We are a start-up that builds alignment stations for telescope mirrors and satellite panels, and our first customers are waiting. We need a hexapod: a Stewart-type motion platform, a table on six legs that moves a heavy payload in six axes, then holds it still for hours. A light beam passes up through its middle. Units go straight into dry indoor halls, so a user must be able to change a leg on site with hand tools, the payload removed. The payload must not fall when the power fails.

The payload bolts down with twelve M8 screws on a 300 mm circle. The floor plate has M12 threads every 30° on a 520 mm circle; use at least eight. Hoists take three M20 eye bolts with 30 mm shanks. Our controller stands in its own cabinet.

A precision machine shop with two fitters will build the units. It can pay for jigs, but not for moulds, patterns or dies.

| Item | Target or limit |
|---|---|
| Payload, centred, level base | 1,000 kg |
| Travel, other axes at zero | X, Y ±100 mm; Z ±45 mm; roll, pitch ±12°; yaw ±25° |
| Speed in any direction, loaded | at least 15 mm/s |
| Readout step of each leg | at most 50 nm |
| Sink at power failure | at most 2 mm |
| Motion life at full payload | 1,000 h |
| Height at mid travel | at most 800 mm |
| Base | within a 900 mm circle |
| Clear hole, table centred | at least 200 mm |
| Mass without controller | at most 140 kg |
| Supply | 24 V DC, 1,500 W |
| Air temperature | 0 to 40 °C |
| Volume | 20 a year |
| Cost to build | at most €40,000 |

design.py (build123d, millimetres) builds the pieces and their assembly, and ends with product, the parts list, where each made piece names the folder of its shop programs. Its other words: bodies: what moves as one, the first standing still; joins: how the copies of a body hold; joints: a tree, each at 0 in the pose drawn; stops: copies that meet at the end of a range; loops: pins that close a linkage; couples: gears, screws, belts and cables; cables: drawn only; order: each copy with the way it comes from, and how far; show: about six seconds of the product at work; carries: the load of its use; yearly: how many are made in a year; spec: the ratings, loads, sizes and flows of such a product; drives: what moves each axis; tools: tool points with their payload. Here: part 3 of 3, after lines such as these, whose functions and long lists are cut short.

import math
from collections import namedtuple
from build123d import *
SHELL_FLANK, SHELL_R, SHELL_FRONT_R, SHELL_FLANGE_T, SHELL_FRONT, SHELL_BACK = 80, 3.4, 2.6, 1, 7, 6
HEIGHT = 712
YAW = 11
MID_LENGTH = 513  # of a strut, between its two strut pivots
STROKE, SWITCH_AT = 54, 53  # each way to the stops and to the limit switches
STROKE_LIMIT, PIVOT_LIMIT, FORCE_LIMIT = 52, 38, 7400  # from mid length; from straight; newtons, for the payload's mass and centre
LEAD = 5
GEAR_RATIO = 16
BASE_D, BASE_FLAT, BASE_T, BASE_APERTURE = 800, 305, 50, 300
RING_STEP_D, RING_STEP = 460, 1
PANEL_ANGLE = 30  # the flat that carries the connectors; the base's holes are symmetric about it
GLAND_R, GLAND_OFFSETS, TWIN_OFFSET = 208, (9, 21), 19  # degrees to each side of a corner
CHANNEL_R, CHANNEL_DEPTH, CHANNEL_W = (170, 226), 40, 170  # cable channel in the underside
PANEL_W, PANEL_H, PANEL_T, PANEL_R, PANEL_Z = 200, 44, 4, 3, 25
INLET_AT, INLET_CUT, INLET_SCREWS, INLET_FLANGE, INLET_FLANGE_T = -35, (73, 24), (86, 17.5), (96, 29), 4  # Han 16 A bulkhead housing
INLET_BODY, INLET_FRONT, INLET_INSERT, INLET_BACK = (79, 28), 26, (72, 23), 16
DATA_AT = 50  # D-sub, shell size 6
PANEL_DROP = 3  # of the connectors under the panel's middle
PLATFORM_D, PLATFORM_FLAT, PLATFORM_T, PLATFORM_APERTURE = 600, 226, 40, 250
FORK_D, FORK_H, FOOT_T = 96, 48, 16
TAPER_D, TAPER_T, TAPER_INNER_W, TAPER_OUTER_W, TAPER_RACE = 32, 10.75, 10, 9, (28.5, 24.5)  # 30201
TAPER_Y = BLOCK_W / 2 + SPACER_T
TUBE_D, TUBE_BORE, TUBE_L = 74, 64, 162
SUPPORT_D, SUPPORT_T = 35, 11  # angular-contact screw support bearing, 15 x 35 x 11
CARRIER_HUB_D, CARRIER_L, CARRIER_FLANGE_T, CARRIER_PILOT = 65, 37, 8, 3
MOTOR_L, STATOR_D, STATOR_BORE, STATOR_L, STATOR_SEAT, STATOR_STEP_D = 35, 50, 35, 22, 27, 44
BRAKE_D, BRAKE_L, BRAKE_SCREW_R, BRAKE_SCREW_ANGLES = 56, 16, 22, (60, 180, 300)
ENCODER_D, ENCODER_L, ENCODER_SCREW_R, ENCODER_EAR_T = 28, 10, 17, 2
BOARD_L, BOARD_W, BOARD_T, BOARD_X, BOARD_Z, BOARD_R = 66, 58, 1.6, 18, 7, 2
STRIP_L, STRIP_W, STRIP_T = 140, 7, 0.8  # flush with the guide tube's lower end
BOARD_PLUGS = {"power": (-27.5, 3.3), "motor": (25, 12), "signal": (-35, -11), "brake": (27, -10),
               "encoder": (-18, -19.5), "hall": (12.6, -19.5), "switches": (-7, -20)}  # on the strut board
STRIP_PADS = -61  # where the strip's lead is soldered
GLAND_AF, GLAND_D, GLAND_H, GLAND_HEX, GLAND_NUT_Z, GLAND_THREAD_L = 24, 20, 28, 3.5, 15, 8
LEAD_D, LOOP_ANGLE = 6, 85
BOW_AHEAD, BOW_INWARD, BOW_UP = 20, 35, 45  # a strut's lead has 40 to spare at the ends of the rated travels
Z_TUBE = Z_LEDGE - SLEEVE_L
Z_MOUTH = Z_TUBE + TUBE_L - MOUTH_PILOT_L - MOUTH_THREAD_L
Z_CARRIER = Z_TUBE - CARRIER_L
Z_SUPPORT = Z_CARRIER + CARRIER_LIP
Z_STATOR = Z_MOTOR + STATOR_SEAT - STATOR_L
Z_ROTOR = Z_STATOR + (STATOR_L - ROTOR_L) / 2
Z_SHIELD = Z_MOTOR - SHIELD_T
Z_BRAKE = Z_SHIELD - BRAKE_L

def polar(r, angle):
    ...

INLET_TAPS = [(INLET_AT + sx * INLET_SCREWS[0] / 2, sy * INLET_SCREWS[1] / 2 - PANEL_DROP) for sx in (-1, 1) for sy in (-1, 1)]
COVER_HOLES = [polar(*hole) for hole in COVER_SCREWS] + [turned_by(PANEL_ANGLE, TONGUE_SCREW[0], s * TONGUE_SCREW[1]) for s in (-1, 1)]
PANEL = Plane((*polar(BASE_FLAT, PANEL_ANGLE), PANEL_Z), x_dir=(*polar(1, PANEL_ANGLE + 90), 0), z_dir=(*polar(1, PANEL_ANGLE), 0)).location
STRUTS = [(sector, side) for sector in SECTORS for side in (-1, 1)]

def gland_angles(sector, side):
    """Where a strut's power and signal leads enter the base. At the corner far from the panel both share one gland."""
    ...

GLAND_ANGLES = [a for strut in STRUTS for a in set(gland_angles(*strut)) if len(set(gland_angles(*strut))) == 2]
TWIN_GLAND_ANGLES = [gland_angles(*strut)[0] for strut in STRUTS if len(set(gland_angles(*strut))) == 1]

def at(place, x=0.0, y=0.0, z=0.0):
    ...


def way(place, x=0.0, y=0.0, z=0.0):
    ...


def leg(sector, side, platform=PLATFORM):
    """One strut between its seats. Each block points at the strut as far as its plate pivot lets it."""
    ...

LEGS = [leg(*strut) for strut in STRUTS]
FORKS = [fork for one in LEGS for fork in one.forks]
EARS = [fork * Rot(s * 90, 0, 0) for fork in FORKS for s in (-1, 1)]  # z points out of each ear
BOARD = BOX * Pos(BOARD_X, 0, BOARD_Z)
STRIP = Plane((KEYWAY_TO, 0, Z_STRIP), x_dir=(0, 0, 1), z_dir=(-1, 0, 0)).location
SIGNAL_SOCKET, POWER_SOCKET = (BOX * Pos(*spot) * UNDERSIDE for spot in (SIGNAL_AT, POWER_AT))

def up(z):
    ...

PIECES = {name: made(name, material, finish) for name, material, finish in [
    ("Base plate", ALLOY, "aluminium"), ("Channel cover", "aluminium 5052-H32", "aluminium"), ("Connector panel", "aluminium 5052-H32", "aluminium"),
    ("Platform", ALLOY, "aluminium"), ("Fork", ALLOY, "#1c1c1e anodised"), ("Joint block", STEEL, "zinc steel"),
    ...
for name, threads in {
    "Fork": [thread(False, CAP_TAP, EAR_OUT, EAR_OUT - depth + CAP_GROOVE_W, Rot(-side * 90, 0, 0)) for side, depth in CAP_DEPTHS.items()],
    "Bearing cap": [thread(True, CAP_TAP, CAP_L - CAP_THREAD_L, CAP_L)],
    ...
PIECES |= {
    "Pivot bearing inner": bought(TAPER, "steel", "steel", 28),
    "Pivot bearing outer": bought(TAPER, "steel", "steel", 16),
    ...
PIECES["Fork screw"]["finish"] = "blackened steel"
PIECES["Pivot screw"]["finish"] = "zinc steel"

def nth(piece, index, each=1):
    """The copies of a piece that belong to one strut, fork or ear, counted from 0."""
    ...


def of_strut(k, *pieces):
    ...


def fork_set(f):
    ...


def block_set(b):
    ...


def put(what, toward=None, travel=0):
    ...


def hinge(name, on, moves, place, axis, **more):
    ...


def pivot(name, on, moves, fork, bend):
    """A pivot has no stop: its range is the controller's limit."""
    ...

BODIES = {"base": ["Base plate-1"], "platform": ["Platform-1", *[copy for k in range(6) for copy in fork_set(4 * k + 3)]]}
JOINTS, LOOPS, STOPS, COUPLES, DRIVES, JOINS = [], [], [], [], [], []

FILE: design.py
for k, one in enumerate(LEGS):
    n, axis, extended = k + 1, way(one.strut, z=1), one.length - MID_LENGTH
    BODIES |= {
        f"lower block {n}": block_set(2 * k),
        f"housing {n}": fork_set(4 * k + 1) + of_strut(
            k, "Drive housing", "Shoulder", "Guide tube", "Mouth ring", "Rod bush", "Rod seal", "Inner stop", "Outer stop", "Side box", "Thermal pad", "Strut board", "Switch strip",
            "Bearing carrier", "Clamp ring", ("Support bearing outer", 2), "Gear housing", "Motor housing", "End shield", "Stator", ("Motor bearing outer", 2),
            "Wave washer", "Brake body", "Encoder head", "Signal socket", "Power socket", ("Shoulder screw", 8), ("Carrier screw", 4), ("Tie screw", 4),
            ("Brake screw", 3), ("Encoder screw", 2), ("Board screw", 4), ("Box screw", 2), ("Screw lock", 2)),
        f"spindle {n}": of_strut(k, "Ball screw", ("Support bearing inner", 2), "Screw locknut", "Parallel key", "Gear carrier"),
        f"rotor {n}": of_strut(k, "Rotor shaft", "Rotor", ("Motor bearing inner", 2), "Sun gear", "Brake disc", "Code disc", "Code disc screw"),
        f"rod {n}": of_strut(k, "Rod", "Nut carrier", "Ball nut", ("Nut screw", 4), "Guide key", "Key screw", "Switch magnet", "Rod cone", "Twist bearing inner", "Twist locknut"),
        f"head {n}": fork_set(4 * k + 2) + of_strut(k, "Collar", "Twist bearing outer", "Twist clamp ring"),
        f"upper block {n}": block_set(2 * k + 1)}
    pivots = list(zip(one.forks, one.bends))
    JOINTS += [
        pivot(f"base pivot {n}", "base", f"lower block {n}", *pivots[0]),
        pivot(f"lower pivot {n}", f"lower block {n}", f"housing {n}", *pivots[1]),
        {"name": f"strut {n}", "type": "slide", "on": f"housing {n}", "moves": f"rod {n}", "at": at(one.strut, z=Z_MOUTH), "axis": axis,
         "range": [-STROKE - extended, STROKE - extended]},
        hinge(f"screw {n}", f"housing {n}", f"spindle {n}", one.strut * up(Z_SUPPORT + SUPPORT_T), axis),
        hinge(f"motor {n}", f"housing {n}", f"rotor {n}", one.strut * up(Z_ROTOR), axis),
        hinge(f"twist {n}", f"rod {n}", f"head {n}", one.forks[2] * up(-FORK_H), axis),
        pivot(f"upper pivot {n}", f"head {n}", f"upper block {n}", *pivots[2])]
    if k:
        LOOPS += [{"between": [f"upper block {n}", "platform"], "at": at(one.forks[3], y=s * (TAPER_Y + TAPER_T / 2)), "axis": way(one.forks[3], y=1)} for s in (-1, 1)]
    else:
        JOINTS.append(pivot("platform pivot", f"upper block {n}", "platform", *pivots[3]))
    STOPS += [{"joint": f"strut {n}", "at": end * STROKE - extended, "between": of_strut(k, "Nut carrier", ring)} for end, ring in ((-1, "Inner stop"), (1, "Outer stop"))]
    COUPLES += [{"follows": f"screw {n}", "drive": f"strut {n}", "ratio": -360 / LEAD, "between": of_strut(k, "Ball screw", "Ball nut"), "unit": True},
                {"follows": f"motor {n}", "drive": f"screw {n}", "ratio": GEAR_RATIO, "between": of_strut(k, "Sun gear", "Gear carrier"), "unit": True}]
    # 0.455 N m (9.3 A) and 0.553 N m (11.3 A) through 16:1 and a lead of 5, each 90 % efficient.
    # 20 mm/s is 3840 rpm and 19.7 V; at the rated force the hot winding takes 2.4 V more, and bridge and leads 1 V.
    # The payload asks 1.8 kN in the middle and 3.9 kN at the ends of the rated travels. With no help from losses the brake sees 0.37 N m at the rated force
    # and 0.45 at the peak: it holds 2.7 and 2.2 times that, and the motor's 0.64 N m at the chop. It stops 7.4 kN that sink at 20 mm/s within 0.7 mm.
    DRIVES.append({"joint": f"strut {n}", "by": of_strut(k, "Stator", "Rotor"), "rated": FORCE_LIMIT, "peak": 9000, "speed": 20, "brake": True})
    JOINS += [[*of_strut(k, a, b), how] for a, b, how in [
        ("Rod bush", "Mouth ring", "glue"), ("Inner stop", "Bearing carrier", "glue"), ("Outer stop", "Rod bush", "glue"),
        ("Rod", "Nut carrier", "glue"), ("Rod cone", "Rod", "glue"), ("Mouth ring", "Guide tube", "glue"),  # thread locker; the screws and ring nuts have it too, unlisted
        ("Switch strip", "Guide tube", "glue"), ("Switch magnet", "Nut carrier", "glue"), ("Thermal pad", "Side box", "glue"),
        ("Stator", "Motor housing", "glue"), ("Rotor", "Rotor shaft", "glue"), ("Sun gear", "Rotor shaft", "glue")]]
    JOINS += [[ring, f"Rotor shaft-{n}", "press"] for ring in nth("Motor bearing inner", k, 2)]
    JOINS.append([nth("Motor bearing outer", k, 2)[1], f"Motor housing-{n}", "glue"])  # the fixed bearing; the rear one floats on its wave washer
    JOINS += [[dowel, host, "press"] for dowel, host in zip(nth("Dowel", k, 4), ("Base plate-1", f"Drive housing-{n}", f"Collar-{n}", "Platform-1"))]
JOINS += [[f"Bearing cap-{e + 1}", f"Fork-{e // 2 + 1}", "glue"] for e in range(len(EARS))]  # thread locker keeps the bearings' preload


def seat_fork(f):
    toward = way(FORKS[f], z=1)
    return [put(nth("Dowel", f), toward, 20), put(nth("Fork", f), toward, 30), put(nth("Fork screw", f, 4), toward, 90)]


def close_pivot(f, aside=None):
    """The pin is pushed in through the free ear; all else is threaded onto it, first on the side that locates the block.
    Behind a base fork the rings come in from the side."""
    inner, outer = 2 * f, 2 * f + 1
    steps = [put(nth("Joint pin", f), way(EARS[outer], z=1), 70)]
    for e in (inner, outer):
        for pieces, travel in ((["Pivot spacer"], 25), (["Pivot bearing inner", "Pivot bearing outer"], 20), (["Bearing cap"], 9), (["Pin disc"], 11)):
            steps.append(put(of_strut(e, *pieces), way(EARS[e], z=1), travel) | ({"path": [way(EARS[e], z=travel), aside]} if aside and e == inner else {}))
        steps.append(put(nth("Pivot screw", e), way(EARS[e], z=1), 20))
    return steps


def build_strut(k):
    one, n = LEGS[k], k + 1
    above, below, outside = way(one.strut, z=1), way(one.strut, z=-1), way(one.strut, x=1)
    own = lambda *pieces: of_strut(k, *pieces)
    pair = lambda name, which: [nth(f"{name} {ring}", k, 2)[which] for ring in ("inner", "outer")]
    groups = {
        "thrust unit": [put(own("Bearing carrier")), put(pair("Support bearing", 0), above, 30), put(pair("Support bearing", 1), above, 20),
                        put(own("Clamp ring"), above, 10), put(own("Inner stop"), above, 5)],
        "tube": [put(own("Guide tube")), put(own("Switch strip"), -outside, 3) | {"path": [-outside * 3, above * TUBE_L]}],
        "mouth": [put(own("Mouth ring")), put(own("Rod seal"), below, 22), put(own("Rod bush"), below, 20), put(own("Outer stop"), below, 5)],
        "armature": [put(own("Rotor shaft")), put(own("Rotor"), below, 60), put(pair("Motor bearing", 0), below, 35), put(pair("Motor bearing", 1), above, 20)],
        "shield": [put(own("End shield")), put(own("Wave washer"), above, 10)],
        "motor": [put(own("Motor housing")), put(own("Stator"), below, 30), put(f"@armature {n}", below, 50), put(f"@shield {n}", below, 35),
                  put(own("Gear housing", "Gear carrier", "Sun gear"), above, 15)],
        "case": [put(own("Drive housing")), *seat_fork(4 * k + 1)],
        "box": [put(own("Side box")), put(own("Signal socket", "Power socket"), outside, 10), put(own(("Screw lock", 2)), outside, 15),
                put(own("Thermal pad"), -outside, 25), put(own("Strut board"), -outside, 25), put(own(("Board screw", 4)), -outside, 25)],
        "collar": [put(own("Collar")), put(own("Twist bearing inner", "Twist bearing outer"), below, 18), put(own("Twist clamp ring"), below, 8)],
        "strut": [put(own("Nut carrier")), put(own("Ball screw", "Ball nut"), below, 130), put(own(("Nut screw", 4)), below, 25),
                  put(own("Guide key"), -outside, 8), put(own("Key screw"), -outside, 12), put(own("Switch magnet"), outside, 5), put(own("Rod"), above, 120),
                  put(f"@thrust unit {n}", below, 55), put(own("Screw locknut"), below, 30), put(f"@tube {n}", above, 270), put(own(("Carrier screw", 4)), below, 50),
                  put(f"@mouth {n}", above, 130), put(own("Parallel key"), outside, 3) | {"path": [outside * 3, below * 20]},
                  put(f"@motor {n}", below, 20), put(own(("Tie screw", 4)), below, 115), put(own("Brake body", "Brake disc"), below, 27), put(own(("Brake screw", 3)), below, 30),
                  put(own("Encoder head", "Code disc"), below, 12), put(own(("Encoder screw", 2)), below, 15), put(own("Code disc screw"), outside, 15), put(f"@case {n}", below, 180),
                  put(own("Shoulder"), above, 250), put(own(("Shoulder screw", 8)), above, 30), put(f"@box {n}", outside, 20), put(own(("Box screw", 2)), outside, 25),
                  put(own("Rod cone"), above, 22), put(f"@collar {n}", above, 30), put(own("Twist locknut"), above, 10), *seat_fork(4 * k + 2),
                  put(f"Joint block-{2 * k + 1}", below, 50), *close_pivot(4 * k + 1), put(f"Joint block-{2 * k + 2}", above, 50), *close_pivot(4 * k + 2)]}
    return [{"group": f"{name} {n}", "steps": steps} for name, steps in groups.items()]


UP, DOWN, OUT = (0, 0, 1), (0, 0, -1), way(PANEL, z=1)
ORDER = [group for k in range(6) for group in build_strut(k)] + [
    {"group": "table", "steps": [put("Platform-1"), *[step for k in range(6) for step in seat_fork(4 * k + 3)]]},
    {"group": "foot", "steps": [
        put("Base plate-1"), put(nth("Gland", 0, len(GLAND_ANGLES)) + nth("Twin gland", 0, len(TWIN_GLAND_ANGLES)), UP, 12), put("Earth screw-1", OUT, 35),
        put("Connector panel-1", OUT, 10), put(nth("Panel screw", 0, 4), OUT, 15), put(["Power inlet-1", "Data socket-1"], OUT, 20),
        put(nth("Socket screw", 0, len(INLET_TAPS)), OUT, 35), put(nth("Screw lock", 6, 2), OUT, 30), put("Channel cover-1", DOWN, 10), put(nth("Cover screw", 0, len(COVER_HOLES)), DOWN, 12),
        *[step for k in range(6) for step in seat_fork(4 * k)]]},
    put("@foot"),
    *[step for k, one in enumerate(LEGS) for step in (put(f"@strut {k + 1}", way(one.blocks[0], z=1), 50),
                                                  *close_pivot(4 * k, way(one.forks[0], -STRUTS[k][1] * 70, 110, 70)))],
    put("@table", UP, 60), *[step for k in range(6) for step in close_pivot(4 * k + 3)]]


def pose(seconds, x=0, y=0, z=0, roll=0, pitch=0, yaw=0):
    """The strut travels that put the platform there, about the middle of its top face."""
    platform = Pos(x, y, HEIGHT + z) * Rot(roll, pitch, yaw) * up(-PLATFORM_T)
    legs = [leg(*strut, platform) for strut in STRUTS]
    assert all(abs(one.length - MID_LENGTH) <= STROKE_LIMIT and max(map(abs, one.bends)) <= PIVOT_LIMIT for one in legs), "outside the workspace"
    return {"move": {f"strut {k + 1}": round(one.length - LEGS[k].length, 2) for k, one in enumerate(legs)}, "seconds": seconds}


TRAVELS = {"z": 50, "x": 110, "y": 110, "roll": 15, "pitch": 15, "yaw": 30}
SHOW = [pose(0.5, **{axis: end * travel}) for axis, travel in TRAVELS.items() for end in (1, -1)] + [pose(0.5, yaw=YAW)]

# Electrics. The controller has its own cabinet; its cable set ends at the power inlet and the data socket.
# The strut board has a drive side and a signal side, each with its own ground, and only the isolator U8 between them. The grounds meet once, in the controller,
# so the signal lead carries no motor or brake current, and a strut that loses a pole of its power lead drops READY.
#   Drive rail, 24 V, 63 A: controller -> stop contactor -> a 15 A fuse for each strut -> power inlet (two poles for each strut, 16 A)
#     -> power lead, 2 x 1.5 mm2 -> M12 socket (four poles of 12 A, in pairs) -> 2 x 1.3 mm2 -> J1 (AMASS XT30, 15 A lasting, 30 A peak) and fuse F1 of the strut board.
#     U2 makes the drive side's 5 V, 1 A, from it.
#     The rail is split ahead of the inlet, so a pole of the inlet carries one strut's 10.4 A, and a pole of an M12 socket half of that.
#     The controller burns what a sinking load feeds back; behind an open contactor the suppressor D2 does, at 29 to 35 V.
#   Logic rail, 24 V, 0.5 A, not switched: data socket -> signal lead, 16 cores -> D-sub -> J3 -> U5, which gives the signal side's 5 V, 0.5 A.
#     Every core has its own pole of the data socket's 104: strut 1 has poles 1 to 16, strut 2 has 17 to 32, and so on to 96; 97 to 104 are free.
#     Each set runs as J3's pins do: RELEASE, ENABLE, PWM, DIR, READY, REFERENCE, Z-, Z+, B-, B+, A-, A+, inner limit, outer limit, signal ground, logic rail.
#     A signal ground core carries 60 mA.
#   Commands, 5 V: PWM, DIR, ENABLE and RELEASE -> J3 -> pull-down and series resistor -> Schmitt inputs of U4 and U7 -> U8. An open core reads as off.
#   Motor, 9.3 A rated, 11.3 A peak: bridge Q1 to Q6, commutated by U1 from PWM and DIR and chopped at 13 A -> J2 (AMASS MR30, 15 A lasting, 30 A peak) -> motor lead, 3 x 1.3 mm2.
#     U1's own amplifier reads the shunt R1 through a Kelvin pair. No two sockets of the board take the same plug.
#   Hall sensors of the motor, 5 V of the drive side: J6 -> Hall lead -> inputs of U1.
#   Brake, 24 V, 0.29 A: drive rail -> fuse F2 -> J4 -> brake lead -> Q7, which is on only while RELEASE is high and the strut is READY: both 5 V present,
#     ENABLE high, the switch strip connected, no fault in U1. The Zener diode D3 lets the brake close in about 15 ms.
#     Before each homing run the controller tries every brake: RELEASE low, 0.64 N m from the motor each way, and the encoder must stand still.
#   Stop: the button opens the contactor, ENABLE and RELEASE, so the motors die and the brakes close. A lost READY or a following error in one strut does the same to all six.
#   Encoder, 5 V, A, B and index: flat lead -> J5 -> line driver U3 -> signal lead. 8192 counts a motor turn are 38 nm of strut.
#   Two limit switches, 5 V, normally closed: switch strip -> flat lead -> J7 -> U6, U7 and the signal lead. A line is low only while its switch is powered and free,
#     so any open core or plug reads as tripped. One tripped limit blocks PWM toward it (U7); both together shut the bridge off and close the brake (U6).
#   Reference switch, 5 V: likewise to the signal lead. It is on over the outer half of the stroke, so its level tells the way home; should it fail, a limit ends the run.
#   Zero: the first index pulse after the reference edge, which is always met moving outward, at 1 mm/s. The index repeats every 0.3125 mm, so it is phased before the
#     housing goes on: the strut is run half a motor turn past the edge, the code disc is turned to its index, and its set screw is tightened, with thread locker.
#     The edge drifts 0.09 mm at most from -10 to 50 C, of the 0.156 that it has each way. The controller refuses a zero that is not 4096 +- 3000 counts from the edge.
def service_loop(r, z, start, end, bend, side, climb=1):
    """A hairpin round the drive, between two angles: the slack that lets the side box come off before it is unplugged."""
    step, far = side * math.degrees(bend / r), side * LOOP_ANGLE
    level = lambda a0, a1, bends: [((*polar(r, a0 + (a1 - a0) * t), z + climb * bends * bend), (*polar(a1 - a0, a0 + (a1 - a0) * t + 90), 0)) for t in (0, 0.5, 1)]
    upright = lambda a, rise, heading: ((*polar(r, a), z + rise * bend), (0, 0, heading))
    return [upright(start, 0, climb), *level(start + step, far, 1), upright(far + step, 2 * climb, climb), *level(far, end + step, 3), upright(end, 4 * climb, climb)]


def inner_leads(k):  # inside one housing and side box, without their plugs
    strut, body = LEGS[k].strut, f"housing {k + 1}"
    rising, falling, outward, inward = (0, 0, 1), (0, 0, -1), (1, 0, 0), (-1, 0, 0)
    plug = {name: at(BOARD, *spot, BOARD_T) for name, spot in BOARD_PLUGS.items()}
    into = lambda name, r, climb=1: [(plug[name] - (r + 6, 0, climb * r), (0, 0, climb)), (plug[name] - (6, 0, 0), outward), (plug[name], outward)]
    fan = lambda r, z: (*polar(r, -18), z)
    radial = (*polar(1, -18), 0)
    runs = [
        (4, "orange plastic", [((STATOR_D / 2, 1, Z_STATOR + 2), outward), ((27, 1, Z_STATOR + 2), outward), *service_loop(40, Z_STATOR + 15, 1.5, 17, 13, 1),
                               (plug["motor"] - (20, 0, 16), rising), (plug["motor"] - (4, 0, 0), outward), (plug["motor"], outward)]),
        (2, "grey plastic", [((STATOR_D / 2, -2.6, Z_STATOR + 3), outward), ((31, -2.6, Z_STATOR + 3), outward), *service_loop(38, Z_STATOR + 10, -4, -24, 8, -1), *into("hall", 8)]),
        (1.5, "blue plastic", [((BRAKE_D / 2, 0, Z_SHIELD - 3), outward), ((37, 0, Z_SHIELD - 3), outward), *service_loop(43, Z_SHIELD + 3, 0, -14, 6, -1), *into("brake", 8)]),
        (1, "grey plastic", [(fan(ENCODER_D / 2, Z_BRAKE - 4), radial), (fan(26, Z_BRAKE - 4), radial), (fan(30, Z_BRAKE), rising), (fan(30, Z_SHIELD - 7), rising),
                             (fan(34, Z_SHIELD - 3), radial), (fan(36, Z_SHIELD - 3), radial), *service_loop(40, Z_SHIELD + 1, -18, -26, 6, -1), *into("encoder", 10)]),
        (1, "grey plastic", [(at(STRIP, STRIP_PADS, 0, STRIP_T + 0.5), falling), ((33.7, 0, Z_TUBE + 2), falling), ((34.2, 0, Z_TUBE - CARRIER_FLANGE_T), falling),
                             *service_loop(37, Z_CARRIER + 18, 0, -16, 4, -1, -1), *into("switches", 4, -1)]),
        (3, "red plastic", [(at(POWER_SOCKET, z=-7), inward), ((46, 10, 100), (0, -0.4, 1)), (plug["power"], outward)]),
        (1, "grey plastic", [(at(SIGNAL_SOCKET, z=-SHELL_BACK), inward), ((50, -15, 98), (0, 0.4, 1)), (plug["signal"], outward)])]
    return [{"d": d, "finish": finish, "through": [[body, at(strut, *spot), way(strut, *heading).normalized()] for spot, heading in run]} for d, finish, run in runs]


def outer_lead(k, signal):  # without its plug
    """From a socket on the side box in a slack bow to a gland, and round the base's channel. It is drawn in through the connector panel's opening."""
    angles = gland_angles(*STRUTS[k])
    angle = (angles[signal] - PANEL_ANGLE + 180) % 360 - 180
    turn = -math.copysign(1, angle)
    frame = Rot(0, 0, PANEL_ANGLE)
    shift = (LEAD_D + 1.5) * (0.5 - signal) * (angles[0] == angles[1])
    lane, level = GLAND_R - 12 * int(abs(angle) // 55), (12, 20)[signal]
    across = (INLET_AT, DATA_AT)[signal] + 8 * (k - 2.5)
    ring = lambda r, a, z: ["base", at(frame, *polar(r, a), z), way(frame, *polar(turn, a + 90))]
    plumb = lambda z: ["base", at(frame, *polar(GLAND_R + shift, angle), z), DOWN]
    socket = LEGS[k].strut * (POWER_SOCKET * up(8), SIGNAL_SOCKET * up(SHELL_FRONT))[signal]
    gland = plumb(BASE_T - RING_STEP + GLAND_H)
    bow = (socket.position + gland[1]) / 2 + way(socket, z=BOW_AHEAD) - way(frame, *polar(BOW_INWARD, angle)) + (0, 0, BOW_UP)
    first = angle + turn * math.degrees((CHANNEL_DEPTH - level) / GLAND_R)
    last = math.degrees(math.asin((across - turn * 28) / lane))
    steps = max(1, int(abs(last - first) // 25))
    return {"d": LEAD_D, "finish": "grey rubber", "through": [
        [f"housing {k + 1}", socket.position, way(socket, z=1)], ["base", bow, (gland[1] + (0, 0, 60) - socket.position).normalized()],
        gland, plumb(CHANNEL_DEPTH), ring(GLAND_R + shift, first, level),
        *[ring(lane, first + (last - first) * (i + 1) / steps, level) for i in range(steps) if abs(last - first) > 8],
        ["base", at(frame, GLAND_R + 32, across, level), OUT], ["base", at(PANEL, across, -PANEL_DROP, PANEL_T - (INLET_BACK, SHELL_BACK)[signal]), OUT]]}


CABLES = [lead for k in range(6) for lead in (*inner_leads(k), outer_lead(k, 0), outer_lead(k, 1))]

product = {
    "name": "High-load hexapod", "yearly": 20, "pieces": PIECES, "bodies": BODIES, "joins": JOINS, "joints": JOINTS, "loops": LOOPS, "stops": STOPS,
    "couples": COUPLES, "drives": DRIVES, "order": ORDER, "show": SHOW, "cables": CABLES,
    "tools": [{"on": "Platform-1", "at": [0, 0, HEIGHT], "payload_kg": 1000}],
    "carries": [{"on": ["Platform-1"], "newtons": 9810}],  # it stands by itself; in use it is bolted to a foundation
    "spec": {"grams": 120000, "volts": 24, "watts": 1500},
}
